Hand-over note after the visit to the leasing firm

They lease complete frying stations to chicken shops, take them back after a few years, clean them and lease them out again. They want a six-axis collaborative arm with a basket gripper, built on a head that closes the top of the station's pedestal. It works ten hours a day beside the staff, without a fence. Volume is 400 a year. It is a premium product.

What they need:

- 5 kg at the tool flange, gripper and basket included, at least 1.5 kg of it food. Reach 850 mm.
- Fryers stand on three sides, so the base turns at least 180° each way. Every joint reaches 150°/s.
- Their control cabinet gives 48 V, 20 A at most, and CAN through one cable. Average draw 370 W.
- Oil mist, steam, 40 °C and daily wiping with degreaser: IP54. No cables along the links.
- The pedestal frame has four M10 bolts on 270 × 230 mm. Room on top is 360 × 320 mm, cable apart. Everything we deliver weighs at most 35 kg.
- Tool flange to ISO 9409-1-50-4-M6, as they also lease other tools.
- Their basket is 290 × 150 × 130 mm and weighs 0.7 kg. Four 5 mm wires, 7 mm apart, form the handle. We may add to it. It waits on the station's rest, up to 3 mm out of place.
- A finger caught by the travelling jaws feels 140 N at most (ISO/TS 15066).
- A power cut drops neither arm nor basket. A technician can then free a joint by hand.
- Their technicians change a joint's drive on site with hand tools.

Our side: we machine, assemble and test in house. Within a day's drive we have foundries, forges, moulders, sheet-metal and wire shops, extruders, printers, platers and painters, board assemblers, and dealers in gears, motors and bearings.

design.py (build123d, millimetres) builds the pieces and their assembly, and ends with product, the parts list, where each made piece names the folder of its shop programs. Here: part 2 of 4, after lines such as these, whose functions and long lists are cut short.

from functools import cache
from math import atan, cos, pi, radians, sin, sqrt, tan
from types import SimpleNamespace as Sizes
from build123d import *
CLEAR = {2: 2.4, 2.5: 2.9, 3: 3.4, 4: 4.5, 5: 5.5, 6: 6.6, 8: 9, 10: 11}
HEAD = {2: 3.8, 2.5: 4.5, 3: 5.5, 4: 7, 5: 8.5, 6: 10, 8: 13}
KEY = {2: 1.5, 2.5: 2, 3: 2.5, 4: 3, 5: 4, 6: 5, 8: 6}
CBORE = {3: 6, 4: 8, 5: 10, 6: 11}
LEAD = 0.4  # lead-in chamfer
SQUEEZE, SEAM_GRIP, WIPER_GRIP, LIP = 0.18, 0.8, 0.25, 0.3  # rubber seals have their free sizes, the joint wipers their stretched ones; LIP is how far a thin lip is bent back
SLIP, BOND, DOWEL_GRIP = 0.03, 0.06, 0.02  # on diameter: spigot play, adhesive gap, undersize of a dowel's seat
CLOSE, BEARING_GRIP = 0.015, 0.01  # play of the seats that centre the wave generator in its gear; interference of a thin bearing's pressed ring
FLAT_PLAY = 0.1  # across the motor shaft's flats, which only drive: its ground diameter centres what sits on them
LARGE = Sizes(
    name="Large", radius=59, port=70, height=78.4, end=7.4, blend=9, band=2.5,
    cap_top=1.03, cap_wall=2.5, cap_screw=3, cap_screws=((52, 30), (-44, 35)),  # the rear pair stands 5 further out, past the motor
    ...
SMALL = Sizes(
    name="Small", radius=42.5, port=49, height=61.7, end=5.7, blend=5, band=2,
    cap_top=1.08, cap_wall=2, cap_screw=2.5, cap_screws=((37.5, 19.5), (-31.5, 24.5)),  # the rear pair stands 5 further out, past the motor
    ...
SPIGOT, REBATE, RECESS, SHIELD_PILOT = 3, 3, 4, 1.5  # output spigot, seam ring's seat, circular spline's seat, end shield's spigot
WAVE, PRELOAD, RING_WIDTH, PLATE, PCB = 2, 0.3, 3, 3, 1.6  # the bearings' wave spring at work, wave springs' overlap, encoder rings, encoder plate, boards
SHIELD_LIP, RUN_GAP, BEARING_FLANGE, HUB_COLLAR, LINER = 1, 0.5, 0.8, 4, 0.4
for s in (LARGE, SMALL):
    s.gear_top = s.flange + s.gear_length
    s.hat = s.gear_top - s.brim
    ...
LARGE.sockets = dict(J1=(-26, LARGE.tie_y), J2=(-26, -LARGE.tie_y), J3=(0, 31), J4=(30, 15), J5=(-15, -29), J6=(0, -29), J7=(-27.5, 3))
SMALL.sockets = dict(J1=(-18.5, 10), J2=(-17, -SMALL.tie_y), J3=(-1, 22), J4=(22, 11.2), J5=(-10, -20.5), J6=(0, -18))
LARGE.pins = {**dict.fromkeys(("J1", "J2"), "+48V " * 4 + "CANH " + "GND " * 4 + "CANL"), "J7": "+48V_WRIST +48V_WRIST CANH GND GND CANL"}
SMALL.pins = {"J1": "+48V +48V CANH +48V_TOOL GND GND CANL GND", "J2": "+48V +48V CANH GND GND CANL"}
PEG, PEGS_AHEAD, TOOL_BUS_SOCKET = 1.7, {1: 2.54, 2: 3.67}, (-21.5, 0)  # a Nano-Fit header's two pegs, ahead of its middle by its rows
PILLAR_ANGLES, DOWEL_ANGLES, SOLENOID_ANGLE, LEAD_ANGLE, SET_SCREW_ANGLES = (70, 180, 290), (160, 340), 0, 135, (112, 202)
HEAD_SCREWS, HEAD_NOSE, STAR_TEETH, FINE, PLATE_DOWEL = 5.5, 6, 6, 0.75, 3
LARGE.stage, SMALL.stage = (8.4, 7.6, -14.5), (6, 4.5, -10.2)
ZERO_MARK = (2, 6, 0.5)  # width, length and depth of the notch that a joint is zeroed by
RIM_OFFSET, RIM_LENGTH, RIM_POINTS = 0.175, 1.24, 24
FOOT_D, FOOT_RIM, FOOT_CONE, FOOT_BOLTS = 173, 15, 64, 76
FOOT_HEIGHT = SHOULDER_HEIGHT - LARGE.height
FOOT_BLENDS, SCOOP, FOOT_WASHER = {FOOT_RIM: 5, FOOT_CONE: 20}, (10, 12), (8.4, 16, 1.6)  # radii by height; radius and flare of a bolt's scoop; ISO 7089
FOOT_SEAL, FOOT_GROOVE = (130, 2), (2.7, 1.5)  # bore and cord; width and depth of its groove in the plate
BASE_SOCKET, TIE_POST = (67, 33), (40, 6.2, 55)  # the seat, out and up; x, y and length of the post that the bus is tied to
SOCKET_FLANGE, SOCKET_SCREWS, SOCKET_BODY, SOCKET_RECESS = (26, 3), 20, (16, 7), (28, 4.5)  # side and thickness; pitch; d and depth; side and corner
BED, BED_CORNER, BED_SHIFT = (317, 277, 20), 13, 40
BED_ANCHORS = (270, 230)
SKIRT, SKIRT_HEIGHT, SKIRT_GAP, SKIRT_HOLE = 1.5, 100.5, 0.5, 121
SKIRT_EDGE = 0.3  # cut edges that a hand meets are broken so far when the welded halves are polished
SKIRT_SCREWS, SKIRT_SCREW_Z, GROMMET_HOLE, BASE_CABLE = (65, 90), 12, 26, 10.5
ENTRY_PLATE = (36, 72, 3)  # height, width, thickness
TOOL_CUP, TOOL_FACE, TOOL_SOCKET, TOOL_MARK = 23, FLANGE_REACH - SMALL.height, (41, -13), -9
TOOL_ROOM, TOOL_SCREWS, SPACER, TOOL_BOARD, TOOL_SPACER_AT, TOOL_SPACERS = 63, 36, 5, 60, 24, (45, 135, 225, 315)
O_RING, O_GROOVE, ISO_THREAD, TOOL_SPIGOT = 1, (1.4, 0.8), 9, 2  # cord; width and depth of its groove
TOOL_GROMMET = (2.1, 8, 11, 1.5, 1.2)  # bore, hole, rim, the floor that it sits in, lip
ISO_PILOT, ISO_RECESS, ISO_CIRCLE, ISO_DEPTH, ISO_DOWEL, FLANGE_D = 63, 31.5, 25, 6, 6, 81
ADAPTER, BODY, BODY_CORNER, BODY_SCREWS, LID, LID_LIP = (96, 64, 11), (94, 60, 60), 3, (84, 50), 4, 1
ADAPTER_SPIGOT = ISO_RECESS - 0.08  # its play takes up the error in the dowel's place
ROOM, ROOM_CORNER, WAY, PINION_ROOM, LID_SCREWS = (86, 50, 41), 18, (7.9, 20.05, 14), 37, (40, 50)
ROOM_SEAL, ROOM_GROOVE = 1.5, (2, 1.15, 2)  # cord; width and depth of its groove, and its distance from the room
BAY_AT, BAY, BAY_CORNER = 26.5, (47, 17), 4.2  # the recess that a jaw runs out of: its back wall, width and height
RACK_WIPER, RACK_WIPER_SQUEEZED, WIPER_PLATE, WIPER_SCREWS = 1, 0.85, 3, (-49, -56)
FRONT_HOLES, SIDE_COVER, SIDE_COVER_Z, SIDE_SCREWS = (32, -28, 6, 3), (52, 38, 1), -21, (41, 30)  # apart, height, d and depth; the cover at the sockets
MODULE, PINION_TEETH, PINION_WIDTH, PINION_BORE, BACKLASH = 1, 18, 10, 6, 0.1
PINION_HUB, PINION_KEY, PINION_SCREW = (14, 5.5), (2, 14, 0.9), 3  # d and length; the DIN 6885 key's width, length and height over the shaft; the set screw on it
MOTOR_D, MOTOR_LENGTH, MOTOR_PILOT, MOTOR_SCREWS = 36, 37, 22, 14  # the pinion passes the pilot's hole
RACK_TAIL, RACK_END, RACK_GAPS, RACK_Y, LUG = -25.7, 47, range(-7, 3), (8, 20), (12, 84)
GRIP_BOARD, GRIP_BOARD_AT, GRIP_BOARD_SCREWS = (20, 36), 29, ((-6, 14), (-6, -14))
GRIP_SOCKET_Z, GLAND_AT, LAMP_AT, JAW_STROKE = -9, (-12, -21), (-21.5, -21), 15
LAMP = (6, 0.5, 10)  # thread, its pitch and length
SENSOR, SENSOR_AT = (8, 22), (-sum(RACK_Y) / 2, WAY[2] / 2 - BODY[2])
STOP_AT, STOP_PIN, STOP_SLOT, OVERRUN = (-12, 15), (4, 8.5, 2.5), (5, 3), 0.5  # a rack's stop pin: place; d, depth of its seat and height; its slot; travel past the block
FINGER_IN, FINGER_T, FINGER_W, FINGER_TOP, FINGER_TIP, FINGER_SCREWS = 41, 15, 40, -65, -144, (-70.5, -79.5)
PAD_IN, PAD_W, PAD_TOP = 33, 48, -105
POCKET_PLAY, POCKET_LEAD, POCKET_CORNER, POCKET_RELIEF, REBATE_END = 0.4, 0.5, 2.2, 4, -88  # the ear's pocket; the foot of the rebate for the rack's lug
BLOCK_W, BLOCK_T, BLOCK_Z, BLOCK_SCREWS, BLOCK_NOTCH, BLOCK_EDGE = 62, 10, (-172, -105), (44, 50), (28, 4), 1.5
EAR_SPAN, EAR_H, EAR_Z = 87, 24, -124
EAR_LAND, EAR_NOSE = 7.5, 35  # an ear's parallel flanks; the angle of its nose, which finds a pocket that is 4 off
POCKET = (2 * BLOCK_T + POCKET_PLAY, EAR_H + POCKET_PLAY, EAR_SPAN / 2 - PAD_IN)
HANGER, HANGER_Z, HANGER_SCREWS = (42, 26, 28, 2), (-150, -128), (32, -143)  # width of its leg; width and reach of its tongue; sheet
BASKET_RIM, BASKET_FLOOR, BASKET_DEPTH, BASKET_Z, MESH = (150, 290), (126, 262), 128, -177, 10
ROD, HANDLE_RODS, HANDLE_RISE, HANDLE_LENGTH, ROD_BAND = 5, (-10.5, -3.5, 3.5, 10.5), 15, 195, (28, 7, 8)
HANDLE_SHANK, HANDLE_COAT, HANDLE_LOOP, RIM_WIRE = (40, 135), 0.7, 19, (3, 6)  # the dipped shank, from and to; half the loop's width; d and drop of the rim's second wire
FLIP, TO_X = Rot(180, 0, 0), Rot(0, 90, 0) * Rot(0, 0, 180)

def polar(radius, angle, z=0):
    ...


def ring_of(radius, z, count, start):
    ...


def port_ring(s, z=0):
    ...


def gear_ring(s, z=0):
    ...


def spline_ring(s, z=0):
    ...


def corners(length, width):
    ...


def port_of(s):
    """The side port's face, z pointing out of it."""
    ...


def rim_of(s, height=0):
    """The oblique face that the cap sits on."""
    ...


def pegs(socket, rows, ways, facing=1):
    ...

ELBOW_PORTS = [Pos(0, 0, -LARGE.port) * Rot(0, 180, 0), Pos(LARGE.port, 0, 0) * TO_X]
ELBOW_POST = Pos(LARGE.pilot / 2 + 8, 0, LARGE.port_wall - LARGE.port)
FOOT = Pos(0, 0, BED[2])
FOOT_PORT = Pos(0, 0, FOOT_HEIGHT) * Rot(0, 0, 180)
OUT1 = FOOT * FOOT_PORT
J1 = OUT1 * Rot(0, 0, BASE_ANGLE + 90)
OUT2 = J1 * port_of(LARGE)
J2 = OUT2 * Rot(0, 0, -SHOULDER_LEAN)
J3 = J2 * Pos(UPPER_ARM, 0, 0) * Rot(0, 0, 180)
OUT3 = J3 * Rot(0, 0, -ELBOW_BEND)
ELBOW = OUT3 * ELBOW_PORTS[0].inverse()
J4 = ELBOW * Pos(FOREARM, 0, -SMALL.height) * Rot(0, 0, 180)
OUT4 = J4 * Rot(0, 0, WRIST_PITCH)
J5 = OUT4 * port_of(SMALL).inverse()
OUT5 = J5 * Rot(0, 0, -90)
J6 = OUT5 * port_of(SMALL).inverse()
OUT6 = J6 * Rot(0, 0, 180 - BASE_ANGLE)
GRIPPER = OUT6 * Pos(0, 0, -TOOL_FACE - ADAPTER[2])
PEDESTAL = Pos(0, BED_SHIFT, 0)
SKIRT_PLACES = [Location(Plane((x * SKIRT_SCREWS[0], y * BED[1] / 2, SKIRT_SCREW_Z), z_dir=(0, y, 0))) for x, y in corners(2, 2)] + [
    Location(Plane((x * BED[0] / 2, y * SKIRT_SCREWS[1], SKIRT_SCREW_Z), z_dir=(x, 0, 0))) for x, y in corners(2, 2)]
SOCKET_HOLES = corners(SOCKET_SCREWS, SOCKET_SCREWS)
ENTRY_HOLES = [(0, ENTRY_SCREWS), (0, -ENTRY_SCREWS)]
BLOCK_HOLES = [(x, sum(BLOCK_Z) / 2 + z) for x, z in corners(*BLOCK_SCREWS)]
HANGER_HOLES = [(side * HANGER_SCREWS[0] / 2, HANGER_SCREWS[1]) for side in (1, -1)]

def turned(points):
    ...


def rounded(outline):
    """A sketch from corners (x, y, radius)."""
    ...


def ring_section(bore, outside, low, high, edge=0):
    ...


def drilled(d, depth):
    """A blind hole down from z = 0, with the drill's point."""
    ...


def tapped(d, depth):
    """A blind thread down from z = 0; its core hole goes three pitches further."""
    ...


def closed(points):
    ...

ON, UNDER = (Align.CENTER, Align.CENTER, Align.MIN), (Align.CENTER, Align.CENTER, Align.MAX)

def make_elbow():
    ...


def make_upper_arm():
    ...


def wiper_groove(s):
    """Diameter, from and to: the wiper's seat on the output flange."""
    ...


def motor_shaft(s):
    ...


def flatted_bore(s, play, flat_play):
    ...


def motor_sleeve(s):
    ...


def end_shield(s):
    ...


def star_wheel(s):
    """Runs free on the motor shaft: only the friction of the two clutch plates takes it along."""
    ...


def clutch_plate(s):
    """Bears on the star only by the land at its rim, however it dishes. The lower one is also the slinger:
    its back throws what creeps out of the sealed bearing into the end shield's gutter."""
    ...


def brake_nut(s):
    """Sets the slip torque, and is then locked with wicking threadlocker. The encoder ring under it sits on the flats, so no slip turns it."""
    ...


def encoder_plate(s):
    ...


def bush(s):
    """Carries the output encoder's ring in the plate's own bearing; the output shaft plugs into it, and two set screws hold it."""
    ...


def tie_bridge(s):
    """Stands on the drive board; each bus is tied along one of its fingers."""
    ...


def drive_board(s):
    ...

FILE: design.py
def make_large_motor_shaft():
    return motor_shaft(LARGE)


def make_small_motor_shaft():
    return motor_shaft(SMALL)


def make_large_motor_sleeve():
    return motor_sleeve(LARGE)


def make_small_motor_sleeve():
    return motor_sleeve(SMALL)


def make_large_end_shield():
    return end_shield(LARGE)


def make_small_end_shield():
    return end_shield(SMALL)


def make_large_star_wheel():
    return star_wheel(LARGE)


def make_small_star_wheel():
    return star_wheel(SMALL)


def make_large_encoder_plate():
    return encoder_plate(LARGE)


def make_small_encoder_plate():
    return encoder_plate(SMALL)


def make_large_bush():
    return bush(LARGE)


def make_small_bush():
    return bush(SMALL)


def make_large_clutch_plate():
    return clutch_plate(LARGE)


def make_small_clutch_plate():
    return clutch_plate(SMALL)


def make_large_brake_nut():
    return brake_nut(LARGE)


def make_small_brake_nut():
    return brake_nut(SMALL)


def make_large_tie_bridge():
    return tie_bridge(LARGE)


def make_small_tie_bridge():
    return tie_bridge(SMALL)


def make_large_drive_board():
    return drive_board(LARGE)


def make_small_drive_board():
    return drive_board(SMALL)


# ---- Bought parts of a joint, in the joint's frame
def race(s, side, play):
    """One flank pair of the crossed rollers' track."""
    middle, half = (s.gear_step + s.hat) / 2, s.roller + play
    return [(s.spline / 2 + side * play, middle - half + play), (s.spline / 2 + side * half, middle), (s.spline / 2 + side * play, middle + half - play)]


def make_bearing_ring(s):
    bore, step, front = s.spline / 2 + 0.02, s.gear_circle - HEAD[s.gear_screw] / 2 - 0.3, s.gear_step - s.gear_screw - 1
    outside = (s.gear - s.seat_play) / 2
    with BuildPart() as part:
        add(turned([(bore, front), (step, front), (step, s.gear_step), (outside, s.gear_step), (outside, s.hat), (bore, s.hat), *race(s, 1, 0.02)[::-1]]))
        with Locations(*gear_ring(s, s.hat)):
            Hole(CLEAR[s.gear_screw] / 2)
    return part.part


def make_rollers(s):
    return turned(race(s, 1, 0) + race(s, -1, 0)[1:2])


def make_circular_spline(s):
    outside = s.spline / 2 - 0.02
    with BuildPart() as part:
        add(turned([(s.teeth / 2, s.flange), (outside, s.flange, 0.5), *race(s, -1, 0.02), (outside, s.hat - 0.5), (s.teeth / 2, s.hat - 0.5)]))
        with Locations(*spline_ring(s, s.flange)):
            Cylinder(s.spline_screw / 2, 2 * s.spline_screw + 1, align=ON, mode=Mode.SUBTRACT)
    return part.part


def make_flexspline(s):
    tips, wall, bore, hub, web = s.teeth / 2 - 0.05, s.teeth / 2 - 0.5, s.teeth / 2 - 1, s.gear_pilot / 2, s.hat + 0.5
    outside = (s.gear - s.seat_play) / 2
    with BuildPart() as part:
        add(turned([(bore, s.cam[0] - 1), (tips, s.cam[0] - 1), (tips, s.cam[1]), (wall, s.cam[1]), (wall, web), (hub, web), (hub, s.hat), (outside, s.hat),
                    (outside, s.gear_top, LEAD), (hub, s.gear_top), (hub, web + 0.6), (bore, web + 0.6)]))
        with Locations(*gear_ring(s, s.gear_top)):
            Hole(CLEAR[s.gear_screw] / 2)
    return part.part


def make_wave_generator(s):
    (low, high), outside, bore = s.cam, s.teeth / 2 - 1.05, flatted_bore(s, 0, FLAT_PLAY)
    balls = [(outside - 5.5, 0), (outside - 5.5, 1.5), (outside - 1.5, 1.5), (outside - 1.5, 0)]
    with BuildPart() as part:
        add(turned([(0, low), *[(r, low + z) for r, z in balls], (outside, low), (outside, high), *[(r, high - z) for r, z in balls[::-1]], (0, high)]))
        extrude(bore, high, mode=Mode.SUBTRACT)
    return part.part


def make_stator(s):
    (low, high), bore, outside = s.stack, s.air_gap / 2, s.stator / 2
    heads = [(bore + 1, 0), (bore + 1, s.winding, 1), (outside - 2, s.winding, 1), (outside - 2, 0)]
    with BuildPart() as part:
        add(turned([(bore, low), *[(r, low - z, *c) for r, z, *c in heads], (outside, low, LEAD), (outside, high), *[(r, high + z, *c) for r, z, *c in heads[::-1]], (bore, high)]))
        with Locations(polar(s.pillar_circle - 2.5, LEAD_ANGLE, high + 0.5)):
            Box(10, s.lead_slot - 0.4, s.winding - 1, align=ON)
    return part.part


def make_rotor(s):
    with BuildPart() as part:
        add(turned(ring_section(s.rotor_bore, s.air_gap - 1, *s.stack, LEAD)))
        with Locations(*ring_of(s.air_gap / 2, s.stack[0], 10, 0)):  # gaps between the magnets
            Box(5, 1.2, s.stack[1] - s.stack[0], align=ON, mode=Mode.SUBTRACT)
    return part.part


def ball_track(size, split_d, play):
    return [(split_d / 2 + play - depth, size[2] / 2 + z) for depth, z in ((0, -0.7), (0.3, -0.65), (0.3, 0.65), (0, 0.7))]


def make_inner_ring(size, split_d):
    section = ring_section(size[0], split_d, 0, size[2], 0.2)
    return turned(section[:2] + ball_track(size, split_d, 0) + section[2:])


def make_outer_ring(size, split_d, flange=0):
    section, outside = ring_section(split_d + 0.1, size[1], 0, size[2], 0.3), size[1] / 2
    if flange:
        section[1:2] = [(outside + flange, 0), (outside + flange, flange), (outside, flange)]
    return turned(section + ball_track(size, split_d, 0.05)[::-1])


def wave_washer(bore, d, height, strip, waves):
    """Drawn PRELOAD higher than it sits."""
    rise, turns = (height + PRELOAD - strip) / 2, [2 * pi * k / RIM_POINTS for k in range(RIM_POINTS)]
    inner, outer = (closed([(r * cos(t), r * sin(t), rise * (1 - cos(waves * t))) for t in turns]) for r in (bore / 2, d / 2))
    with BuildPart() as part:
        add(Solid.extrude(Face.make_surface_from_curves(inner.edge(), outer.edge()), (0, 0, strip)))
    return part.part


def make_preload_spring(s):
    return wave_washer(s.inner_ring + 2, s.bearing[1] - 0.4, WAVE, *s.preload_washer[:2])


def make_brake_spring(s):
    return wave_washer(s.shaft_end + 0.4, s.brake_spring_d, s.brake_spring, *s.brake_washer[:2])


def make_circlip(s):
    """DIN 471"""
    groove, thickness, width = s.circlip
    with BuildPart() as part:
        with BuildSketch():
            with Locations((-width / 4, 0)):
                Circle(groove / 2 + 0.75 * width)
            with Locations((groove / 2 + width / 2, 0)):
                RectangleRounded(1.8 * width, 4 * width, 1)
                Rectangle(3 * width, width, mode=Mode.SUBTRACT)
                with GridLocations(0, 2.5 * width, 1, 2):
                    Circle(width / 3, mode=Mode.SUBTRACT)
            Circle(groove / 2, mode=Mode.SUBTRACT)
        extrude(amount=thickness)
    return part.part


def make_lip_seal(bore, d, width):
    """Its lip and its open side are at z = 0, toward the grease."""
    shaft, outside = bore / 2, d / 2
    return turned([(shaft, 0), (shaft + 0.8, 0), (shaft + 1.4, width - 1), (outside - 1, width - 1), (outside - 1, 0), (outside, 0), (outside, width, LEAD), (shaft + 0.6, width), (shaft, 0.8)])


def make_wiper(s):
    """A band stretched from its free bore into the output flange's groove, with a lip 0.6 thick that leans outward on the housing's bore."""
    floor, low, bead = wiper_groove(s)
    seat, high = floor / 2, bead - 0.3
    bore, lip, edge = seat - WIPER_GRIP, s.gear / 2 + LIP, s.end + 1.4
    return turned([(bore, low, 0.3), (seat + 1, low), (seat + 1, high - 1.2), (lip - 0.5, edge - 0.35), (lip, edge), (seat + 0.9, high), (bore, high)])


def make_liner(s):
    """Lines the output shaft and stands proud of both its rims."""
    outside, low, high = (s.tube[1] - BOND) / 2, -SPIGOT - RUN_GAP, s.board_at + 1
    bore, rim = outside - LINER, outside + 0.8
    return turned([(bore, low, 0.2), (outside, low), (outside, high, 0.3), (rim, high), (rim, high + 0.8), (bore, high + 0.8, 0.8)])


def make_seam_ring(s):
    return turned(ring_section(2 * (s.radius - REBATE - SEAM_GRIP), 2 * s.radius - 0.6, -SQUEEZE * s.band, s.band, LEAD))


def make_motor_ring(s):
    bore = flatted_bore(s, 0, FLAT_PLAY)
    with BuildPart() as part:
        with Locations((0, 0, s.ring_at)):
            Cylinder(s.motor_ring / 2, RING_WIDTH, align=ON)
        extrude(bore, s.shaft_top, mode=Mode.SUBTRACT)
    return part.part


def make_output_ring(s):
    return turned(ring_section(s.ring_seat, s.output_ring, s.collar_at - RING_WIDTH, s.collar_at, 0.3))


def make_read_head(nose=0):
    with BuildPart() as part:
        Box(7, 6.6, 4, align=ON)
        with BuildSketch():
            SlotCenterToCenter(2 * HEAD_SCREWS, 4.4, rotation=90)
            with Locations((0, HEAD_SCREWS), (0, -HEAD_SCREWS)):
                Circle(CLEAR[2] / 2, mode=Mode.SUBTRACT)
        extrude(amount=2)
        if nose:
            Cylinder(HEAD_NOSE / 2, nose, align=UNDER)
    return part.part


def plunger(s, travel=0):
    """Half section from the pin up: plunger and tail, or the room that they travel in."""
    d, top = s.solenoid[0] / 2, s.solenoid[1] - 4
    return [(s.pin / 2, s.throw + 1 - travel), (d / 2, s.throw + 1 - travel), (d / 2, top), (1, top)]


def make_solenoid(s):
    (d, length, thread), nose = s.solenoid, s.plate_top - s.pin_tip - 1
    return turned([(s.pin / 2, -nose), (thread / 2, -nose, LEAD), (thread / 2, 0), (d / 2, 0), (d / 2, length, 0.6), (1, length), *plunger(s, s.throw)[::-1]])


def make_brake_pin(s):
    """With the cap off, the knob on its tail frees the joint by hand."""
    tip, knob = s.pin_tip - s.plate_top, s.solenoid[1] + s.throw + 1
    return turned([(0, tip), (s.pin / 2, tip, LEAD), *plunger(s), (1, knob), (2.5, knob), (2.5, knob + 1.5, LEAD), (0, knob + 1.5)])


# ---- Standard parts
@cache
def make_screw(d, length):
    """ISO 4762"""
    with BuildPart() as part:
        add(turned([(0, -length), (d / 2, -length, 0.12 * d), (d / 2, 0), (HEAD[d] / 2, 0), (HEAD[d] / 2, d, 0.08 * d), (0, d)]))
        with BuildSketch(Plane.XY.offset(d)):
            RegularPolygon(KEY[d] / 2, 6, major_radius=False)
        extrude(amount=-0.55 * d, mode=Mode.SUBTRACT)
    return part.part


def make_button_screw():
    """ISO 7380 M5x10"""
    with BuildPart() as part:
        with BuildSketch(Plane.XZ):
            with BuildLine():
                Polyline((2, 2.75), (0, 2.75), (0, -10), (1.9, -10), (2.5, -9.4), (2.5, 0), (4.75, 0), (4.75, 0.4))
                RadiusArc((4.75, 0.4), (2, 2.75), -5)
            make_face()
        revolve(axis=Axis.Z)
        with BuildSketch(Plane.XY.offset(2.75)):
            RegularPolygon(1.5, 6, major_radius=False)
        extrude(amount=-1.8, mode=Mode.SUBTRACT)
    return part.part


def make_set_screw(d, length):
    """ISO 4026"""
    with BuildPart() as part:
        add(turned([(0, -length), (d / 2, -length, 0.2 * d), (d / 2, 0), (0, 0)]))
        with BuildSketch():
            RegularPolygon(0.225 * d, 6, major_radius=False)
        extrude(amount=-0.6 * d, mode=Mode.SUBTRACT)
    return part.part


def make_washer(bore, d, thickness):
    return turned(ring_section(bore, d, 0, thickness))


def make_dowel(d, length):
    """ISO 2338"""
    return turned([(0, 0), (d / 2, 0, 0.1 * d), (d / 2, length, 0.1 * d), (0, length)])


def make_pillar(d, length, stud, flats):
    with BuildPart() as part:
        with BuildSketch():
            RegularPolygon(flats / 2, 6, major_radius=False, rotation=30)
        extrude(amount=length)
        Cylinder(d / 2, stud, align=UNDER)
        with Locations((0, 0, length)):
            Hole(d / 2, length - 1)
    return part.part


def make_socket(thread, depth, flats, nose, length):
    """A round panel socket: its thread points to -z from the face that it seats on."""
    with BuildPart() as part:
        Cylinder(thread / 2, depth, align=UNDER)
        with BuildSketch():
            RegularPolygon(flats / 2, 6, major_radius=False)
        extrude(amount=3)
        Cylinder(nose / 2, length, align=ON)
    return part.part


def make_base_socket():
    """M17 with a square flange, which carries its own face seal inside the four screws."""
    side, thickness = SOCKET_FLANGE
    with BuildPart() as part:
        with BuildSketch():
            RectangleRounded(side, side, (side - SOCKET_SCREWS) / 2)
            with Locations(*SOCKET_HOLES):
                Circle(CLEAR[3] / 2, mode=Mode.SUBTRACT)
        extrude(amount=thickness)
        Cylinder(SOCKET_BODY[0] / 2 - 0.05, SOCKET_BODY[1], align=UNDER)
        Cylinder(17 / 2, 17, align=ON)
    return part.part


def make_plug(nose, grip, d, length, tail):
    """A straight moulded plug, which goes grip deep over its socket's nose."""
    return turned([(nose / 2, 0), (d / 2, 0, 0.5), (d / 2, grip + 2), (d / 2 - 0.8, grip + 2.5), (d / 2 - 0.8, 0.65 * length), (tail / 2, length), (0, length), (0, grip), (nose / 2, grip)])


def make_angled_plug():
    with BuildPart() as part:
        add(turned([(4, 0), (5.5, 0, 0.5), (5.5, 8), (5, 8.5), (5, 22, 1.5), (0, 22), (0, 6), (4, 6)]))
        with Locations(Plane.YZ.offset(-22).shift_origin((-22, 0, 16))):
            Cone(3.2, 4.4, 22, align=ON)
    return part.part


def make_grommet(bore, hole, d, wall, lip):
    return turned([(bore / 2, -lip), (d / 2, -lip, 0.4 * lip), (d / 2, 0), (hole / 2, 0), (hole / 2, wall), (d / 2, wall), (d / 2, wall + lip, 0.4 * lip), (bore / 2, wall + lip)])


# ---- Foot and pedestal head
FOOT_SECTION = [(62, 0, 1), (FOOT_D / 2, 0, 0.6), (FOOT_D / 2, FOOT_RIM), (LARGE.radius, FOOT_CONE), (LARGE.radius, FOOT_HEIGHT, LEAD), (LARGE.pilot / 2, FOOT_HEIGHT, LEAD),
                (LARGE.pilot / 2, FOOT_HEIGHT - LARGE.port_wall), (50, FOOT_HEIGHT - LARGE.port_wall), (50, FOOT_CONE - 4), (62, 38)]


def scoop_outline():
    """Seen from above, about its bolt, x pointing outward."""
    radius, flare_angle, reach = SCOOP[0], radians(SCOOP[1]), 24
    apex = -radius / sin(flare_angle)
    return [(apex, 0, radius), *[(reach, side * (reach - apex) * tan(flare_angle), radius) for side in (-1, 1)]]


def make_foot():
    s, dowel, seat, scoop = LARGE, drilled(6.05, 8), Pos(BASE_SOCKET[0], 0, BASE_SOCKET[1]) * TO_X, rounded(scoop_outline())
    with BuildPart() as part:
        add(turned(FOOT_SECTION))
        for height, radius in FOOT_BLENDS.items():
            fillet(part.edges().filter_by(GeomType.CIRCLE).filter_by_position(Axis.Z, height - 0.1, height + 0.1), radius)
        with Locations(*ring_of(FOOT_BOLTS, FOOT_RIM, 4, 45)):
            Hole(CLEAR[8] / 2)
        with BuildSketch(Plane.XY.offset(FOOT_RIM)), PolarLocations(FOOT_BOLTS, 4, 45):
            add(scoop)
        extrude(amount=FOOT_CONE, mode=Mode.SUBTRACT)
        with Locations(FOOT_PORT), Locations(*port_ring(s)):
            Hole(CLEAR[s.port_screw] / 2, s.port_wall)
        with Locations((*TIE_POST[:2], FOOT_HEIGHT)):
            Hole(2, s.port_wall)
        locator = drilled(s.dowel + 0.05, 6)
        with Locations(FOOT_PORT * Pos(s.dowel_at, 0)):
            add(locator, mode=Mode.SUBTRACT)
        with Locations(FLIP), Locations(*ring_of(FOOT_BOLTS, 0, 2, 90)):
            add(dowel, mode=Mode.SUBTRACT)
        with BuildSketch(Plane(seat)):
            RectangleRounded(SOCKET_RECESS[0], *SOCKET_RECESS)
        extrude(amount=20, mode=Mode.SUBTRACT)
        with Locations(seat):
            Cylinder(SOCKET_BODY[0] / 2, 14, align=UNDER, mode=Mode.SUBTRACT)
            with Locations(*SOCKET_HOLES):
                Cylinder(3 / 2, 12, align=UNDER, mode=Mode.SUBTRACT)
    return part.part


def make_foot_seal():
    with BuildPart() as part:
        Torus(sum(FOOT_SEAL) / 2, FOOT_SEAL[1] / 2)
    return part.part


def make_pedestal_plate():
    thread, dowel = tapped(5, 10), drilled(6 - DOWEL_GRIP, 10)
    groove = turned(ring_section(FOOT_SEAL[0], FOOT_SEAL[0] + 2 * FOOT_GROOVE[0], -FOOT_GROOVE[1], 0))
    with BuildPart() as part:
        with BuildSketch():
            RectangleRounded(*BED[:2], BED_CORNER)
            with Locations(*corners(*BED_ANCHORS)):
                Circle(CLEAR[10] / 2, mode=Mode.SUBTRACT)
        extrude(amount=BED[2])
        with Locations((0, -BED_SHIFT, BED[2])):
            add(groove, mode=Mode.SUBTRACT)
            with Locations(*ring_of(FOOT_BOLTS, 0, 4, 45)):
                Hole(8 / 2)
            with Locations(*ring_of(FOOT_BOLTS, 0, 2, 90)):
                add(dowel, mode=Mode.SUBTRACT)
        with Locations(*SKIRT_PLACES):
            add(thread, mode=Mode.SUBTRACT)
    return part.part


def skirt_wall(cable):
    with BuildPart() as part:
        with BuildSketch():
            RectangleRounded(BED[0] + 2 * SKIRT, BED[1] + 2 * SKIRT, BED_CORNER - 1 + SKIRT)
            RectangleRounded(*BED[:2], BED_CORNER - 1, mode=Mode.SUBTRACT)
        extrude(amount=SKIRT_HEIGHT)
        split(bisect_by=Plane.YZ.offset(SKIRT_GAP))
        chamfer(part.edges().group_by(Axis.Z)[0] + part.edges().filter_by(Axis.Z).group_by(Axis.X)[0], SKIRT_EDGE)
        with Locations(*SKIRT_PLACES):
            Cylinder(3, 10, mode=Mode.SUBTRACT)
        if cable:
            with Locations(Pos(BED[0] / 2, -BED_SHIFT, BED[2] + BASE_SOCKET[1]) * TO_X):
                Cylinder(GROMMET_HOLE / 2, 10, mode=Mode.SUBTRACT)
                with Locations(*ENTRY_HOLES):
                    Cylinder(CLEAR[3] / 2, 10, mode=Mode.SUBTRACT)
    return part.part


def make_entry_plate():
    """Backs the thin wall where the base cable hangs in its grommet."""
    with BuildPart() as part:
        with BuildSketch():
            RectangleRounded(*ENTRY_PLATE[:2], 5)
            Circle(GROMMET_HOLE / 2, mode=Mode.SUBTRACT)
            with Locations(*ENTRY_HOLES):
                Circle(3 / 2, mode=Mode.SUBTRACT)
        extrude(amount=ENTRY_PLATE[2])
    return part.part


def make_right_skirt():
    return skirt_wall(cable=True)


def make_left_skirt():
    return skirt_wall(cable=False)


def make_skirt_top():
    with BuildPart() as part:
        with BuildSketch():
            RectangleRounded(BED[0] + 2 * SKIRT, BED[1] + 2 * SKIRT, BED_CORNER - 1 + SKIRT)
            with Locations((0, -BED_SHIFT)):
                Circle(SKIRT_HOLE / 2, mode=Mode.SUBTRACT)
        extrude(amount=SKIRT)
        split(bisect_by=Plane.YZ.offset(SKIRT_GAP))
        chamfer(part.edges().filter_by(Plane.XY), SKIRT_EDGE)
    return part.part


# ---- Tool end
TOOL_HOUSING_SECTION = [(TOOL_ROOM / 2, O_GROOVE[1] - TOOL_CUP, 0.2), (TOOL_ROOM / 2 + O_GROOVE[0], O_GROOVE[1] - TOOL_CUP), (TOOL_ROOM / 2 + O_GROOVE[0], -TOOL_CUP),
                        (SMALL.radius, -TOOL_CUP, 1.5), (SMALL.radius, 0, LEAD), (SMALL.pilot / 2, 0, LEAD),
                        (SMALL.pilot / 2, TOOL_GROMMET[3] - SMALL.port_wall), (TOOL_GROMMET[1] / 2, TOOL_GROMMET[3] - SMALL.port_wall),
                        (TOOL_GROMMET[1] / 2, -SMALL.port_wall), (TOOL_ROOM / 2, -SMALL.port_wall)]
TOOL_FLANGE_SECTION = [(ISO_RECESS / 2, -TOOL_FACE, LEAD), (ISO_PILOT / 2, -TOOL_FACE, LEAD), (ISO_PILOT / 2, ISO_DEPTH - TOOL_FACE), (FLANGE_D / 2, ISO_DEPTH - TOOL_FACE, 0.6),
                       (FLANGE_D / 2, -TOOL_CUP), ((TOOL_ROOM - SLIP) / 2, -TOOL_CUP), ((TOOL_ROOM - SLIP) / 2, TOOL_SPIGOT - TOOL_CUP, LEAD), (0, TOOL_SPIGOT - TOOL_CUP),
                       (0, ISO_DEPTH - TOOL_FACE), (ISO_RECESS / 2, ISO_DEPTH - TOOL_FACE)]


def make_tool_housing():
    s = SMALL
    thread, dowel = tapped(3, 7), drilled(s.dowel + 0.05, 4.5)
    with BuildPart() as part:
        add(turned(TOOL_HOUSING_SECTION))
        with Locations(*port_ring(s)):
            Hole(CLEAR[s.port_screw] / 2)
        with Locations(*[polar(TOOL_SPACER_AT, a) for a in TOOL_SPACERS]):
            Hole(1.25)
        with Locations((s.dowel_at, 0)):
            add(dowel, mode=Mode.SUBTRACT)
        with Locations(*ring_of(TOOL_SCREWS, -TOOL_CUP, 6, 30)), Locations(FLIP):
            add(thread, mode=Mode.SUBTRACT)
        with Locations(Pos(TOOL_SOCKET[0], 0, TOOL_SOCKET[1]) * TO_X):
            Cylinder(7, 5, align=ON, mode=Mode.SUBTRACT)
            Cylinder(4, 12, align=UNDER, mode=Mode.SUBTRACT)
        with BuildSketch(Plane.XZ.offset(s.radius - ZERO_MARK[2])), Locations((0, TOOL_MARK)):
            SlotOverall(ZERO_MARK[1], ZERO_MARK[0], rotation=90)
        extrude(amount=1, mode=Mode.SUBTRACT)
    return part.part


def make_tool_flange():
    dowel, thread = drilled(ISO_DOWEL, 8), tapped(6, ISO_THREAD)  # ISO 9409-1: the hole is H7, and the tool brings its pin
    with BuildPart() as part:
        add(turned(TOOL_FLANGE_SECTION))
        with Locations(*ring_of(ISO_CIRCLE, -TOOL_FACE, 4, 45)), Locations(FLIP):
            add(thread, mode=Mode.SUBTRACT)
        with Locations(Pos(ISO_CIRCLE, 0, -TOOL_FACE) * FLIP):
            add(dowel, mode=Mode.SUBTRACT)
        with Locations(*ring_of(TOOL_SCREWS, ISO_DEPTH - TOOL_FACE, 6, 30)), Locations(FLIP):
            CounterBoreHole(CLEAR[3] / 2, CBORE[3] / 2, 3.2)
    return part.part


def make_tool_seal():
    with BuildPart() as part:
        Torus((TOOL_ROOM + O_RING) / 2, O_RING / 2)
    return part.part


def make_tool_board():
    with BuildPart() as part:
        with BuildSketch():
            Circle(TOOL_BOARD / 2)
            Circle(7, mode=Mode.SUBTRACT)
            with Locations((TOOL_BOARD / 2, 0)):
                SlotCenterToCenter(12, 12, mode=Mode.SUBTRACT)
            with Locations(*[polar(TOOL_SPACER_AT, -a) for a in TOOL_SPACERS]):
                Circle(1.35, mode=Mode.SUBTRACT)
            with Locations(*pegs(TOOL_BUS_SOCKET, 1, 4)):
                Circle(PEG / 2, mode=Mode.SUBTRACT)
        extrude(amount=PCB)
    return part.part


# ---- Gripper
def room_seal_line():
    return ROOM[0] + 2 * ROOM_GROOVE[2], ROOM[1] + 2 * ROOM_GROOVE[2], ROOM_CORNER + ROOM_GROOVE[2]


def make_room_seal():
    length, width, radius = room_seal_line()
    return bent_rod([(x, y, ROOM_GROOVE[1] / 2) for x, y in corners(length, width)], radius, ROOM_SEAL, close=True)


def make_adapter():
    (length, width, radius), groove = room_seal_line(), ROOM_GROOVE[0]
    spigot = turned([(0, 0), (ADAPTER_SPIGOT / 2, 0), (ADAPTER_SPIGOT / 2, ADAPTER[2] + SPIGOT, LEAD), (0, ADAPTER[2] + SPIGOT)])
    with BuildPart() as part:
        with BuildSketch():
            RectangleRounded(*ADAPTER[:2], BODY_CORNER)
        extrude(amount=ADAPTER[2])
        add(spigot)
        with BuildSketch():
            RectangleRounded(length + groove, width + groove, radius + groove / 2)
            RectangleRounded(length - groove, width - groove, radius - groove / 2, mode=Mode.SUBTRACT)
        extrude(amount=ROOM_GROOVE[1], mode=Mode.SUBTRACT)
        with Locations(FLIP), Locations(*ring_of(ISO_CIRCLE, 0, 4, 45)):
            CounterBoreHole(CLEAR[6] / 2, CBORE[6] / 2, 6.5)
        with Locations((0, 0, ADAPTER[2])):
            with Locations(*corners(*BODY_SCREWS)):
                CounterBoreHole(CLEAR[4] / 2, CBORE[4] / 2, 4.4)
            with Locations((ISO_CIRCLE, 0)):
                Hole((ISO_DOWEL - DOWEL_GRIP) / 2)
    return part.part


def on_side(y, z, out=0):
    """A place on the gripper's right end, z pointing out of it."""
    return Pos(BODY[0] / 2 + out, y, z) * TO_X


def side_screws(out=0):
    return [on_side(y, SIDE_COVER_Z + z, out) for y, z in corners(*SIDE_SCREWS)]


def front_holes():
    return [Pos(side * FRONT_HOLES[0] / 2, -BODY[1] / 2, FRONT_HOLES[1]) * Rot(90, 0, 0) for side in (1, -1)]

def make_gripper_body():
    top_thread, lid_thread, side_thread, front_hole = tapped(4, 11), tapped(3, 8), tapped(2.5, 5), drilled(*FRONT_HOLES[2:])
    with BuildPart() as part:
        with BuildSketch():
            RectangleRounded(*BODY[:2], BODY_CORNER)
        extrude(amount=-BODY[2])
        with BuildSketch():
            RectangleRounded(*ROOM[:2], ROOM_CORNER)
        extrude(amount=-ROOM[2], mode=Mode.SUBTRACT)
        with BuildSketch(Plane.XY.offset(-BODY[2])):  # the racks' ways and the pinion's room
            with GridLocations(0, WAY[0] + WAY[1], 1, 2):
                Rectangle(BODY[0], WAY[1] - WAY[0])
            Rectangle(PINION_ROOM, 2 * WAY[1])
        extrude(amount=WAY[2], mode=Mode.SUBTRACT)
        with BuildSketch(Plane.XY.offset(WAY[2] - BODY[2])), PolarLocations(0, 2), Locations(Pos(STOP_AT) * Pos((JAW_STROKE - OVERRUN) / 2, 0)):
            SlotOverall(JAW_STROKE + OVERRUN + STOP_PIN[0], STOP_SLOT[0])
        extrude(amount=STOP_SLOT[1], mode=Mode.SUBTRACT)
        Hole(MOTOR_PILOT / 2 + 0.05)
        with GridLocations(2 * MOTOR_SCREWS, 0, 2, 1):
            Hole(CLEAR[3] / 2)
        with Locations((GRIP_BOARD_AT, 0)), Locations(*GRIP_BOARD_SCREWS):
            Hole(1.25)
        with Locations(*corners(*BODY_SCREWS)):
            add(top_thread, mode=Mode.SUBTRACT)
        with Locations(Pos(0, 0, -BODY[2]) * FLIP), Locations(*corners(*LID_SCREWS)):
            add(lid_thread, mode=Mode.SUBTRACT)
        for end in (Plane.YZ, Plane.YZ.rotated((0, 0, 180))):
            with BuildSketch(end.offset(BAY_AT)), Locations((0, -BODY[2])):
                RectangleRounded(BAY[0], 2 * BAY[1], BAY_CORNER)
            extrude(amount=BODY[0] / 2 - BAY_AT, mode=Mode.SUBTRACT)
            with Locations(end.offset(BAY_AT)), Locations(*[(0, z) for z in WIPER_SCREWS]):
                Hole(1.5, BAY_AT - PINION_ROOM / 2)
        with Locations(on_side(0, GRIP_SOCKET_Z)):
            Hole(4, 8)
        with Locations(on_side(*GLAND_AT)):
            Hole(3, 8)
        with Locations(on_side(*LAMP_AT)):
            Hole(LAMP[0] / 2, ROOM_CORNER + 1)
        with Locations(*side_screws()):
            add(side_thread, mode=Mode.SUBTRACT)
        with Locations(*front_holes()):
            add(front_hole, mode=Mode.SUBTRACT)
    return part.part


def make_gripper_lid():
    """Shuts ways and gear room from below; it is laid in food-grade flange sealant."""
    with BuildPart() as part:
        with BuildSketch():
            RectangleRounded(BODY[0], BODY[1] + 2 * LID_LIP, BODY_CORNER)
            with PolarLocations(BODY[0] / 2, 2):
                Rectangle(BODY[0] - 2 * BAY_AT, BAY[0], mode=Mode.SUBTRACT)
            with Locations(*corners(*LID_SCREWS)):
                Circle(CLEAR[3] / 2, mode=Mode.SUBTRACT)
        extrude(amount=LID)
    return part.part


def bay_plate(thickness, play, sensor=0):
    """Covers both ways and the lid's edge at the back of a bay, with a window for one rack"""
    middle = WAY[2] / 2 - BODY[2]
    with BuildPart() as part:
        with BuildSketch():
            with Locations((0, (BAY[1] - LID) / 2 - BODY[2])):
                RectangleRounded(BAY[0] - 0.4, BAY[1] + LID - 0.4, BAY_CORNER - 0.2)
            with Locations((sum(RACK_Y) / 2, middle)):
                Rectangle(RACK_Y[1] - RACK_Y[0] + 2 * play, WAY[2] + 2 * play, mode=Mode.SUBTRACT)
            with Locations(*[(0, z) for z in WIPER_SCREWS]):
                Circle(CLEAR[3] / 2, mode=Mode.SUBTRACT)
            if sensor:
                with Locations(SENSOR_AT):
                    Circle(sensor / 2, mode=Mode.SUBTRACT)
        extrude(amount=thickness)
    return part.part


def make_rack_wiper():
    """Seals round the rack and the jaw sensor; in the other bay the plate shuts the sensor's hole."""
    return bay_plate(RACK_WIPER, -LIP, SENSOR[0] - LIP)


def make_wiper_plate():
    return bay_plate(WIPER_PLATE, RUN_GAP)


def make_sensor_plate():
    return bay_plate(WIPER_PLATE, RUN_GAP, SENSOR[0])


def make_side_cover():
    with BuildPart() as part:
        with BuildSketch():
            with Locations((0, SIDE_COVER_Z)):
                RectangleRounded(*SIDE_COVER[:2], 2)
                with Locations(*corners(*SIDE_SCREWS)):
                    Circle(CLEAR[2.5] / 2, mode=Mode.SUBTRACT)
            for place, d in (((0, GRIP_SOCKET_Z), 8), (GLAND_AT, 6), (LAMP_AT, LAMP[0])):
                with Locations(place):
                    Circle(d / 2 + 0.2, mode=Mode.SUBTRACT)
        extrude(amount=SIDE_COVER[2])
    return part.part


def make_jaw_sensor():
    """Screwed in through the wiper to 0.8 from the tail of the far rack, with the jaws shut, and locked there.
    On that ferritic steel it is sure of 4 x 0.9 x 0.81 = 2.9, so it has switched 2 before the jaws are shut."""
    with BuildPart() as part:
        add(turned([(0, 0), (SENSOR[0] / 2, 0, LEAD), (SENSOR[0] / 2, SENSOR[1], 1), (0, SENSOR[1])]))
        with BuildSketch(Plane.XY.offset(RACK_WIPER_SQUEEZED + WIPER_PLATE)):  # its lock nut
            RegularPolygon(6, 6, major_radius=False)
        extrude(amount=3)
    return part.part


def make_gland():
    with BuildPart() as part:
        add(make_socket(6, 6, 8, 7, 8))
        Hole(1.2)
    return part.part


def make_lamp():
    radius, length = LAMP[0] / 2, LAMP[2]
    return turned([(0, -length), (radius, -length, LEAD), (radius, 0), (radius + 0.75, 0), (radius + 0.75, 1, LEAD), (radius / 2, 1), (radius / 2, 2, 0.6), (0, 2)])


def make_gripper_board():
    with BuildPart() as part:
        with BuildSketch():
            RectangleRounded(*GRIP_BOARD, 3)
            with Locations(*GRIP_BOARD_SCREWS):
                Circle(1.35, mode=Mode.SUBTRACT)
        extrude(amount=PCB)
    return part.part


def rack_outline():
    top, bottom, heel = WAY[2] - BODY[2] - 0.04, 0.04 - BODY[2], RACK_END - LUG[0]
    return [(RACK_TAIL, top, 0.5), (RACK_TAIL, bottom, 0.5), (heel, bottom, 3.5), (heel, -LUG[1], 2), (RACK_END, -LUG[1], 0.5), (RACK_END, top, 0.5)]


def make_rack():
    side_view, pitch_line, lean = rounded(rack_outline()), MODULE * PINION_TEETH / 2, tan(radians(20))
    half = (pi * MODULE / 2 + BACKLASH) / 2
    seat = drilled(STOP_PIN[0] - DOWEL_GRIP, STOP_PIN[1])
    with BuildPart() as part:
        with BuildSketch(Plane.XZ.offset(-RACK_Y[1])):
            add(side_view)
        extrude(amount=RACK_Y[1] - RACK_Y[0])
        with BuildSketch(Plane.XY.offset(-BODY[2])):
            with Locations(*[(k * pi * MODULE, pitch_line) for k in RACK_GAPS]):
                Polygon(*[(side * (half - y * lean), y) for side, y in ((-1, -MODULE), (1, -MODULE), (1, 1.25 * MODULE), (-1, 1.25 * MODULE))], align=None)
        extrude(amount=WAY[2], mode=Mode.SUBTRACT)
        with Locations(*[Pos(RACK_END, sum(RACK_Y) / 2, z) * TO_X for z in FINGER_SCREWS]):
            Hole(2)
        with Locations((*STOP_AT, WAY[2] - BODY[2])):
            add(seat, mode=Mode.SUBTRACT)
    return part.part


PINION_SET = Pos(PINION_HUB[0] / 2, 0, PINION_WIDTH + PINION_HUB[1] / 2) * TO_X


def make_pinion():
    """Slides onto the motor's keyed shaft by hand; a set screw on the key holds it there."""
    pitch = MODULE * PINION_TEETH / 2
    base, root, tip = pitch * cos(radians(20)), pitch - 1.25 * MODULE, pitch + MODULE

    def unrolled(r):
        roll = sqrt(r * r / base ** 2 - 1)
        return roll - atan(roll)

    half = (pi * MODULE / 2 - BACKLASH) / 2 / pitch + unrolled(pitch)
    flank = [(r * cos(half - unrolled(r)), r * sin(half - unrolled(r))) for r in (base + (tip - base) * k for k in (0.001, 0.1, 0.3, 0.6, 1))]
    heel = ((root - 0.2) * cos(half), (root - 0.2) * sin(half))
    with BuildSketch() as tooth:
        with BuildLine():
            Polyline((heel[0], 0), heel, flank[0])
            Spline(*flank)
            RadiusArc(flank[-1], (tip, 0), tip)
            mirror(about=Plane.XZ)
        make_face()
    with BuildPart() as part:
        with BuildSketch():
            Circle(root)
            with PolarLocations(0, PINION_TEETH):
                add(tooth.sketch)
        extrude(amount=PINION_WIDTH)
        with Locations((0, 0, PINION_WIDTH)):
            Cylinder(PINION_HUB[0] / 2, PINION_HUB[1], align=ON)
        with BuildSketch():
            Circle(PINION_BORE / 2)
            Rectangle(PINION_BORE / 2 + 1, PINION_KEY[0], align=(Align.MIN, Align.CENTER))  # DIN 6885 keyway
        extrude(amount=PINION_WIDTH + PINION_HUB[1], mode=Mode.SUBTRACT)
        with Locations(PINION_SET):
            Hole(PINION_SCREW / 2, PINION_HUB[0] / 2)
    return part.part


def make_grip_motor():
    with BuildPart() as part:
        add(turned([(3.04, -2), (MOTOR_PILOT / 2, -2, LEAD), (MOTOR_PILOT / 2, 0), (MOTOR_D / 2, 0, 0.5), (MOTOR_D / 2, 18), (MOTOR_D / 2 - 2, 18),
                    (MOTOR_D / 2 - 2, MOTOR_LENGTH, 1), (0, MOTOR_LENGTH), (0, 10), (3.04, 10)]))
        with GridLocations(2 * MOTOR_SCREWS, 0, 2, 1):
            Cylinder(1.5, 7, align=ON, mode=Mode.SUBTRACT)
    return part.part


def make_grip_motor_shaft():
    (width, length, proud), radius, tip = PINION_KEY, (PINION_BORE - CLOSE) / 2, ROOM[2] - BODY[2] + 1
    with BuildPart() as part:
        add(turned([(0, tip), (radius, tip, LEAD), (radius, 9.95), (0, 9.95)]))
        with Locations((PINION_BORE / 2 + proud - width / 2, 0, tip + 1)):
            Box(width, width, length, align=ON)
    return part.part


def finger_outline():
    """The finger seen from the side: y, z and corner radius."""
    half = [(PAD_W / 2, FINGER_TIP, 8), (PAD_W / 2, PAD_TOP, 6), (FINGER_W / 2, PAD_TOP + 8, 8), (FINGER_W / 2, FINGER_TOP, 1)]
    return half + [(-y, z, r) for y, z, r in reversed(half)]


def ear_profile():
    """Root, end of the flanks and tip of an ear: x, and how far its faces have come in there."""
    land = BLOCK_W / 2 + EAR_LAND
    return [(BLOCK_W / 2, 0), (land, 0), (EAR_SPAN / 2, (EAR_SPAN / 2 - land) * tan(radians(EAR_NOSE)))]


def pocket_reliefs():
    return [(y, EAR_Z + z) for y, z in corners(*(size - POCKET_RELIEF / 2 for size in POCKET[:2]))]


def make_finger():
    side_view = rounded(finger_outline())
    with BuildPart() as part:
        with BuildSketch(Plane.YZ.offset(PAD_IN)):
            add(side_view)
        extrude(amount=FINGER_IN + FINGER_T - PAD_IN)
        with Locations((PAD_IN, 0, PAD_TOP)):
            Box(2 * (FINGER_IN - PAD_IN), 2 * PAD_W, 50, align=ON, mode=Mode.SUBTRACT)
        with BuildSketch(Plane.YZ.offset(PAD_IN)), Locations((0, EAR_Z)):  # the grip goes through the ear's flat tip into the floor; the flanks have play, so nothing wedges
            RectangleRounded(*POCKET[:2], POCKET_CORNER)
        extrude(amount=POCKET[2], mode=Mode.SUBTRACT)
        chamfer(part.faces().sort_by(Axis.X)[0].inner_wires()[0].edges(), POCKET_LEAD)
        with BuildSketch(Plane.YZ.offset(PAD_IN)), Locations(*pocket_reliefs()):  # the corners are drilled free
            Circle(POCKET_RELIEF / 2)
        extrude(amount=POCKET[2], mode=Mode.SUBTRACT)
        with BuildSketch(Plane.YZ.offset(FINGER_IN)), Locations((RACK_Y[0], REBATE_END)):  # the rack's lug lies against this shoulder
            RectangleRounded(FINGER_W, FINGER_W, 3.5, align=(Align.MIN, Align.MIN))
        extrude(amount=RACK_END - FINGER_IN, mode=Mode.SUBTRACT)
        with Locations(*[Pos(FINGER_IN + FINGER_T, sum(RACK_Y) / 2, z) * TO_X for z in FINGER_SCREWS]):
            CounterBoreHole(CLEAR[4] / 2, CBORE[4] / 2, 4.4)
    return part.part


def block_outline():
    """The grip block seen from the handle: x, z and corner radius."""
    ear = [(x, EAR_H / 2 - narrowed, r) for (x, narrowed), r in zip(ear_profile(), (POCKET_CORNER, 2, 2))]
    half = [(BLOCK_W / 2, BLOCK_Z[0], 4), *[(x, EAR_Z - h, r) for x, h, r in ear], *[(x, EAR_Z + h, r) for x, h, r in ear[::-1]], (BLOCK_W / 2, BLOCK_Z[1], 2)]
    return half + [(-x, z, r) for x, z, r in reversed(half)]


def block_half(threaded):
    front_view = rounded(block_outline())
    with BuildPart() as part:
        with BuildSketch(Plane.XZ.offset(0.2)):
            add(front_view)
        extrude(amount=BLOCK_T - 0.2)
        chamfer(part.faces().sort_by(Axis.Y)[0].edges(), BLOCK_EDGE)
        with BuildSketch():  # the ears taper in thickness as they do in height
            Polygon((EAR_SPAN / 2, -BLOCK_T), *[(x, narrowed - BLOCK_T) for x, narrowed in ear_profile()[::-1]], align=None)
            mirror(about=Plane.YZ)
        extrude(amount=-BLOCK_Z[0], both=True, mode=Mode.SUBTRACT)
        with Locations(*[(x, 0) for x in HANDLE_RODS]):
            Hole(ROD / 2, -2 * BLOCK_Z[0])
        with Locations(Plane.XZ.offset(BLOCK_T)), Locations(*BLOCK_HOLES):
            if threaded:
                Hole(2.5)
            else:
                CounterBoreHole(CLEAR[5] / 2, CBORE[5] / 2, 5)
        if not threaded:
            with Locations(Plane.XZ.offset(BLOCK_T)), Locations(*HANGER_HOLES):
                Hole(2)
            with BuildSketch(Plane.XZ), Locations((0, BLOCK_Z[1])):
                RectangleRounded(BLOCK_NOTCH[0], 2 * BLOCK_NOTCH[1], POCKET_CORNER)
            extrude(amount=BLOCK_T, mode=Mode.SUBTRACT)
    return part.part


def make_grip_block():
    return block_half(threaded=True)


def make_grip_clamp():
    return block_half(threaded=False)


def make_hanger():
    """The tongue by which a basket lies on the station's rest."""
    (leg, tongue, reach, sheet), (low, high) = HANGER, HANGER_Z
    side_view = rounded([(0, low, 0), (0, high, 2 * sheet), (-reach, high, 0), (-reach, high - sheet, 0), (-sheet, high - sheet, sheet), (-sheet, low, 0)])
    with BuildPart() as part:
        with BuildSketch(Plane.YZ):
            add(side_view)
        extrude(amount=tongue / 2, both=True)
        with BuildSketch(Plane.XZ):
            with Locations((0, HANGER_SCREWS[1])):
                RectangleRounded(leg, 2 * (HANGER_SCREWS[1] - low), 3)
            with Locations(*HANGER_HOLES):
                Circle(CLEAR[4] / 2, mode=Mode.SUBTRACT)
        extrude(amount=sheet)
    return part.part


# ---- The basket
HANDLE = Pos(0, 0, BLOCK_Z[1] + 9) * Rot(-HANDLE_RISE, 0, 0)


def bent_rod(points, radius, d=ROD, close=False):
    with BuildPart() as part:
        with BuildLine() as path:
            FilletPolyline(*points, radius=radius, close=close)
        line = path.wire()
        with BuildSketch(Plane(line @ 0, z_dir=line % 0)):
            Circle(d / 2)
        sweep(path=line)
    return part.part


def mesh_panel(a, b, c, d):
    across, up = round((b - a).length / MESH), round((d - a).length / MESH)
    edge_u, edge_v = 3 / (b - a).length, 3 / (d - a).length

    def at(i, j):
        u, v = edge_u + (1 - 2 * edge_u) * i / across, edge_v + (1 - 2 * edge_v) * j / up
        return (a * (1 - u) + b * u) * (1 - v) + (d * (1 - u) + c * u) * v

    holes = [Wire.make_polygon([at(i + 0.5 + u, j + 0.5 + v) for u, v in corners(0.84, 0.84)]) for i in range(across) for j in range(up)]
    sheet = Face(Wire.make_polygon([a, b, c, d]), holes)
    return Solid.extrude(sheet.moved(Pos(sheet.normal_at() * -0.5)), sheet.normal_at())


def make_basket():
    middle, low = BASKET_RIM[1] / 2 + 4, BASKET_Z - BASKET_DEPTH
    rim = [Vector(x, middle + y, BASKET_Z) for x, y in corners(*BASKET_RIM)]
    floor = [Vector(x, middle + y, low) for x, y in corners(*BASKET_FLOOR)]
    rods = [bent_rod(loop, 6, close=True) for loop in (rim, floor)]
    rods.append(bent_rod([a + (b - a) * RIM_WIRE[1] / BASKET_DEPTH for a, b in zip(rim, floor)], 6, RIM_WIRE[0], close=True))
    for x in HANDLE_RODS:
        rods.append(bent_rod([(HANDLE * Pos(x, -HANDLE_SHANK[0])).position, (HANDLE * Pos(x, 0)).position, (x, 0, BASKET_Z - 6), (x, floor[2].Y - 4, low - 2)], 7))
    rods += [Solid.make_cylinder(ROD / 2 - 0.5, BASKET_FLOOR[1], Plane((x, floor[2].Y, low - 2.2), z_dir=(0, 1, 0))) for x in HANDLE_RODS[1:3]]  # two go on under the floor
    top, foot = Vector(0, 0, BASKET_Z - 6), Vector(0, floor[2].Y - 4, low - 2)
    rods.append(Plane(top + (foot - top) * 0.65, x_dir=(1, 0, 0), z_dir=top - foot) * Box(*ROD_BAND))
    far = rim[0].Y + 3.5
    hook = [(35, far, BASKET_Z - 8), (35, far, BASKET_Z + 34), (35, far + 20, BASKET_Z + 34), (35, far + 20, BASKET_Z + 10)]
    rods.append(bent_rod(hook + [(-x, y, z) for x, y, z in reversed(hook)], 8, 4))
    panels = [mesh_panel(*[Vector(x, middle + y, low) for x, y in corners(BASKET_FLOOR[0] - 3, BASKET_FLOOR[1] - 3)])]
    for k in range(4):
        along = (rim[k] - rim[k - 1]).normalized() * 2
        panels.append(mesh_panel(floor[k - 1] + along, floor[k] - along, rim[k] - along, rim[k - 1] + along))
    with BuildPart() as part:
        add(rods + panels, clean=False)
    return part.part


def make_handle():
    """The dipped coat: it webs the four wires together, and follows the outer two round their open loop."""
    (start, end), d, outer = HANDLE_SHANK, ROD + 2 * HANDLE_COAT, HANDLE_RODS[-1]
    half = [(outer, -start), (outer, -end - d), (HANDLE_LOOP, d / 2 - HANDLE_LENGTH)]
    loop = bent_rod(half + [(-x, y) for x, y in reversed(half)], 14, d)
    with BuildPart() as part:
        with BuildSketch(Plane.XZ.offset(start)):
            Rectangle(2 * outer, ROD - HANDLE_COAT)
            with Locations(*[(x, 0) for x in HANDLE_RODS[1:3]]):
                Circle(d / 2)
        extrude(amount=end - start)
        add(loop)
    return part.part


# ---- Assembly
LARGE.housings, LARGE.outputs = [J1, J2, J3], [OUT1, OUT2, OUT3]
SMALL.housings, SMALL.outputs = [J4, J5, J6], [OUT4, OUT5, OUT6]
LARGE.ports = [OUT1, OUT2, J2 * port_of(LARGE), J3 * port_of(LARGE), OUT3, ELBOW * ELBOW_PORTS[1]]
SMALL.ports = [J4 * port_of(SMALL), OUT4, OUT5, OUT6]
LARGE.rims = [frame * rim_of(LARGE, LARGE.height).location for frame in LARGE.housings] + [ELBOW * rim_of(LARGE).location]
SMALL.rims = [frame * rim_of(SMALL, SMALL.height).location for frame in SMALL.housings]
JAWS = [GRIPPER, GRIPPER * Rot(0, 0, 180)]
GRIP_MOTOR = GRIPPER * Pos(0, 0, -ROOM[2])
PINION = GRIPPER * Pos(0, 0, 1 - BODY[2]) * Rot(0, 0, 90)
GRIP_PCB = GRIP_MOTOR * Pos(GRIP_BOARD_AT, 0, SPACER)
TOOL_PCB = OUT6 * Pos(0, 0, -SMALL.port_wall - SPACER) * FLIP
SPACER_TOPS = [TOOL_PCB * polar(TOOL_SPACER_AT, -a) for a in TOOL_SPACERS] + [GRIP_PCB * Pos(p) for p in GRIP_BOARD_SCREWS]
FOOT_SOCKET = FOOT * Pos(BASE_SOCKET[0], 0, BASE_SOCKET[1]) * TO_X
FOOT_POST = FOOT * Pos(*TIE_POST[:2], FOOT_HEIGHT - LARGE.port_wall) * FLIP
M8_SOCKETS = [OUT6 * Pos(TOOL_SOCKET[0], 0, TOOL_SOCKET[1]) * TO_X, GRIPPER * on_side(0, GRIP_SOCKET_Z, SIDE_COVER[2])]
BAYS = [jaw * Plane.YZ.offset(BAY_AT).location for jaw in JAWS]
JAW_SENSOR = BAYS[0] * Pos(SENSOR_AT)
GLAND, POWER_LAMP = (GRIPPER * on_side(*place, SIDE_COVER[2]) for place in (GLAND_AT, LAMP_AT))
GROMMET = Pos(BED[0] / 2, 0, BED[2] + BASE_SOCKET[1]) * TO_X
ENTRY = GROMMET * Pos(0, 0, -ENTRY_PLATE[2])


def copies(piece, frames, places=(Location(),)):
    return [frame * place * piece for frame in frames for place in places]


def upturned(places):
    return [place * FLIP for place in places]


if __name__ == "__main__":
    assembly = Compound(children=[
        PEDESTAL * make_pedestal_plate(),  # Pedestal plate-1
        PEDESTAL * make_right_skirt(),  # Right skirt-1
        PEDESTAL * Rot(0, 0, 180) * make_left_skirt(),  # Left skirt-1
        *copies(make_skirt_top(), [PEDESTAL], [Pos(0, 0, SKIRT_HEIGHT), Pos(0, 0, SKIRT_HEIGHT + SKIRT) * Rot(0, 180, 0)]),  # Skirt top
        *copies(make_button_screw(), [PEDESTAL], [place * Pos(0, 0, SKIRT) for place in SKIRT_PLACES]),  # Skirt screw
        ENTRY * make_entry_plate(),  # Entry plate-1
        *copies(make_screw(3, 8), [GROMMET], [Pos(*hole, SKIRT) for hole in ENTRY_HOLES]),  # Entry screw
        ENTRY * make_grommet(BASE_CABLE + 0.2, GROMMET_HOLE, 30, ENTRY_PLATE[2] + SKIRT, 2),  # Grommet-1
        FOOT * make_foot(),  # Foot-1
        *copies(make_washer(*FOOT_WASHER), [FOOT], ring_of(FOOT_BOLTS, FOOT_RIM, 4, 45)),  # Foot washer
        *copies(make_screw(8, 30), [FOOT], ring_of(FOOT_BOLTS, FOOT_RIM + FOOT_WASHER[2], 4, 45)),  # Foot bolt
        *copies(make_dowel(6, 16), [FOOT], ring_of(FOOT_BOLTS, -9.5, 2, 90)),  # Foot dowel
        FOOT * Pos(0, 0, -FOOT_GROOVE[1] / 2) * make_foot_seal(),  # Foot seal-1
        *copies(make_pillar(4, TIE_POST[2], 6, 7), [FOOT_POST, ELBOW * ELBOW_POST], [Rot(0, 0, 30)]),  # Tie post
        FOOT_POST * Pos(0, 0, TIE_POST[2] + 0.8) * make_screw(4, 10),  # Earth screw-1
        FOOT_SOCKET * make_base_socket(),  # Base socket-1
        *copies(make_screw(3, 10), [FOOT_SOCKET], [Pos(*hole, SOCKET_FLANGE[1]) for hole in SOCKET_HOLES]),  # Socket screw
        FOOT_SOCKET * Pos(0, 0, 7) * make_plug(17, 10, 22, 56, 13),  # Base plug-1
        LARGE.ports[2] * make_upper_arm(),  # Upper arm-1
        ELBOW * make_elbow(),  # Elbow-1
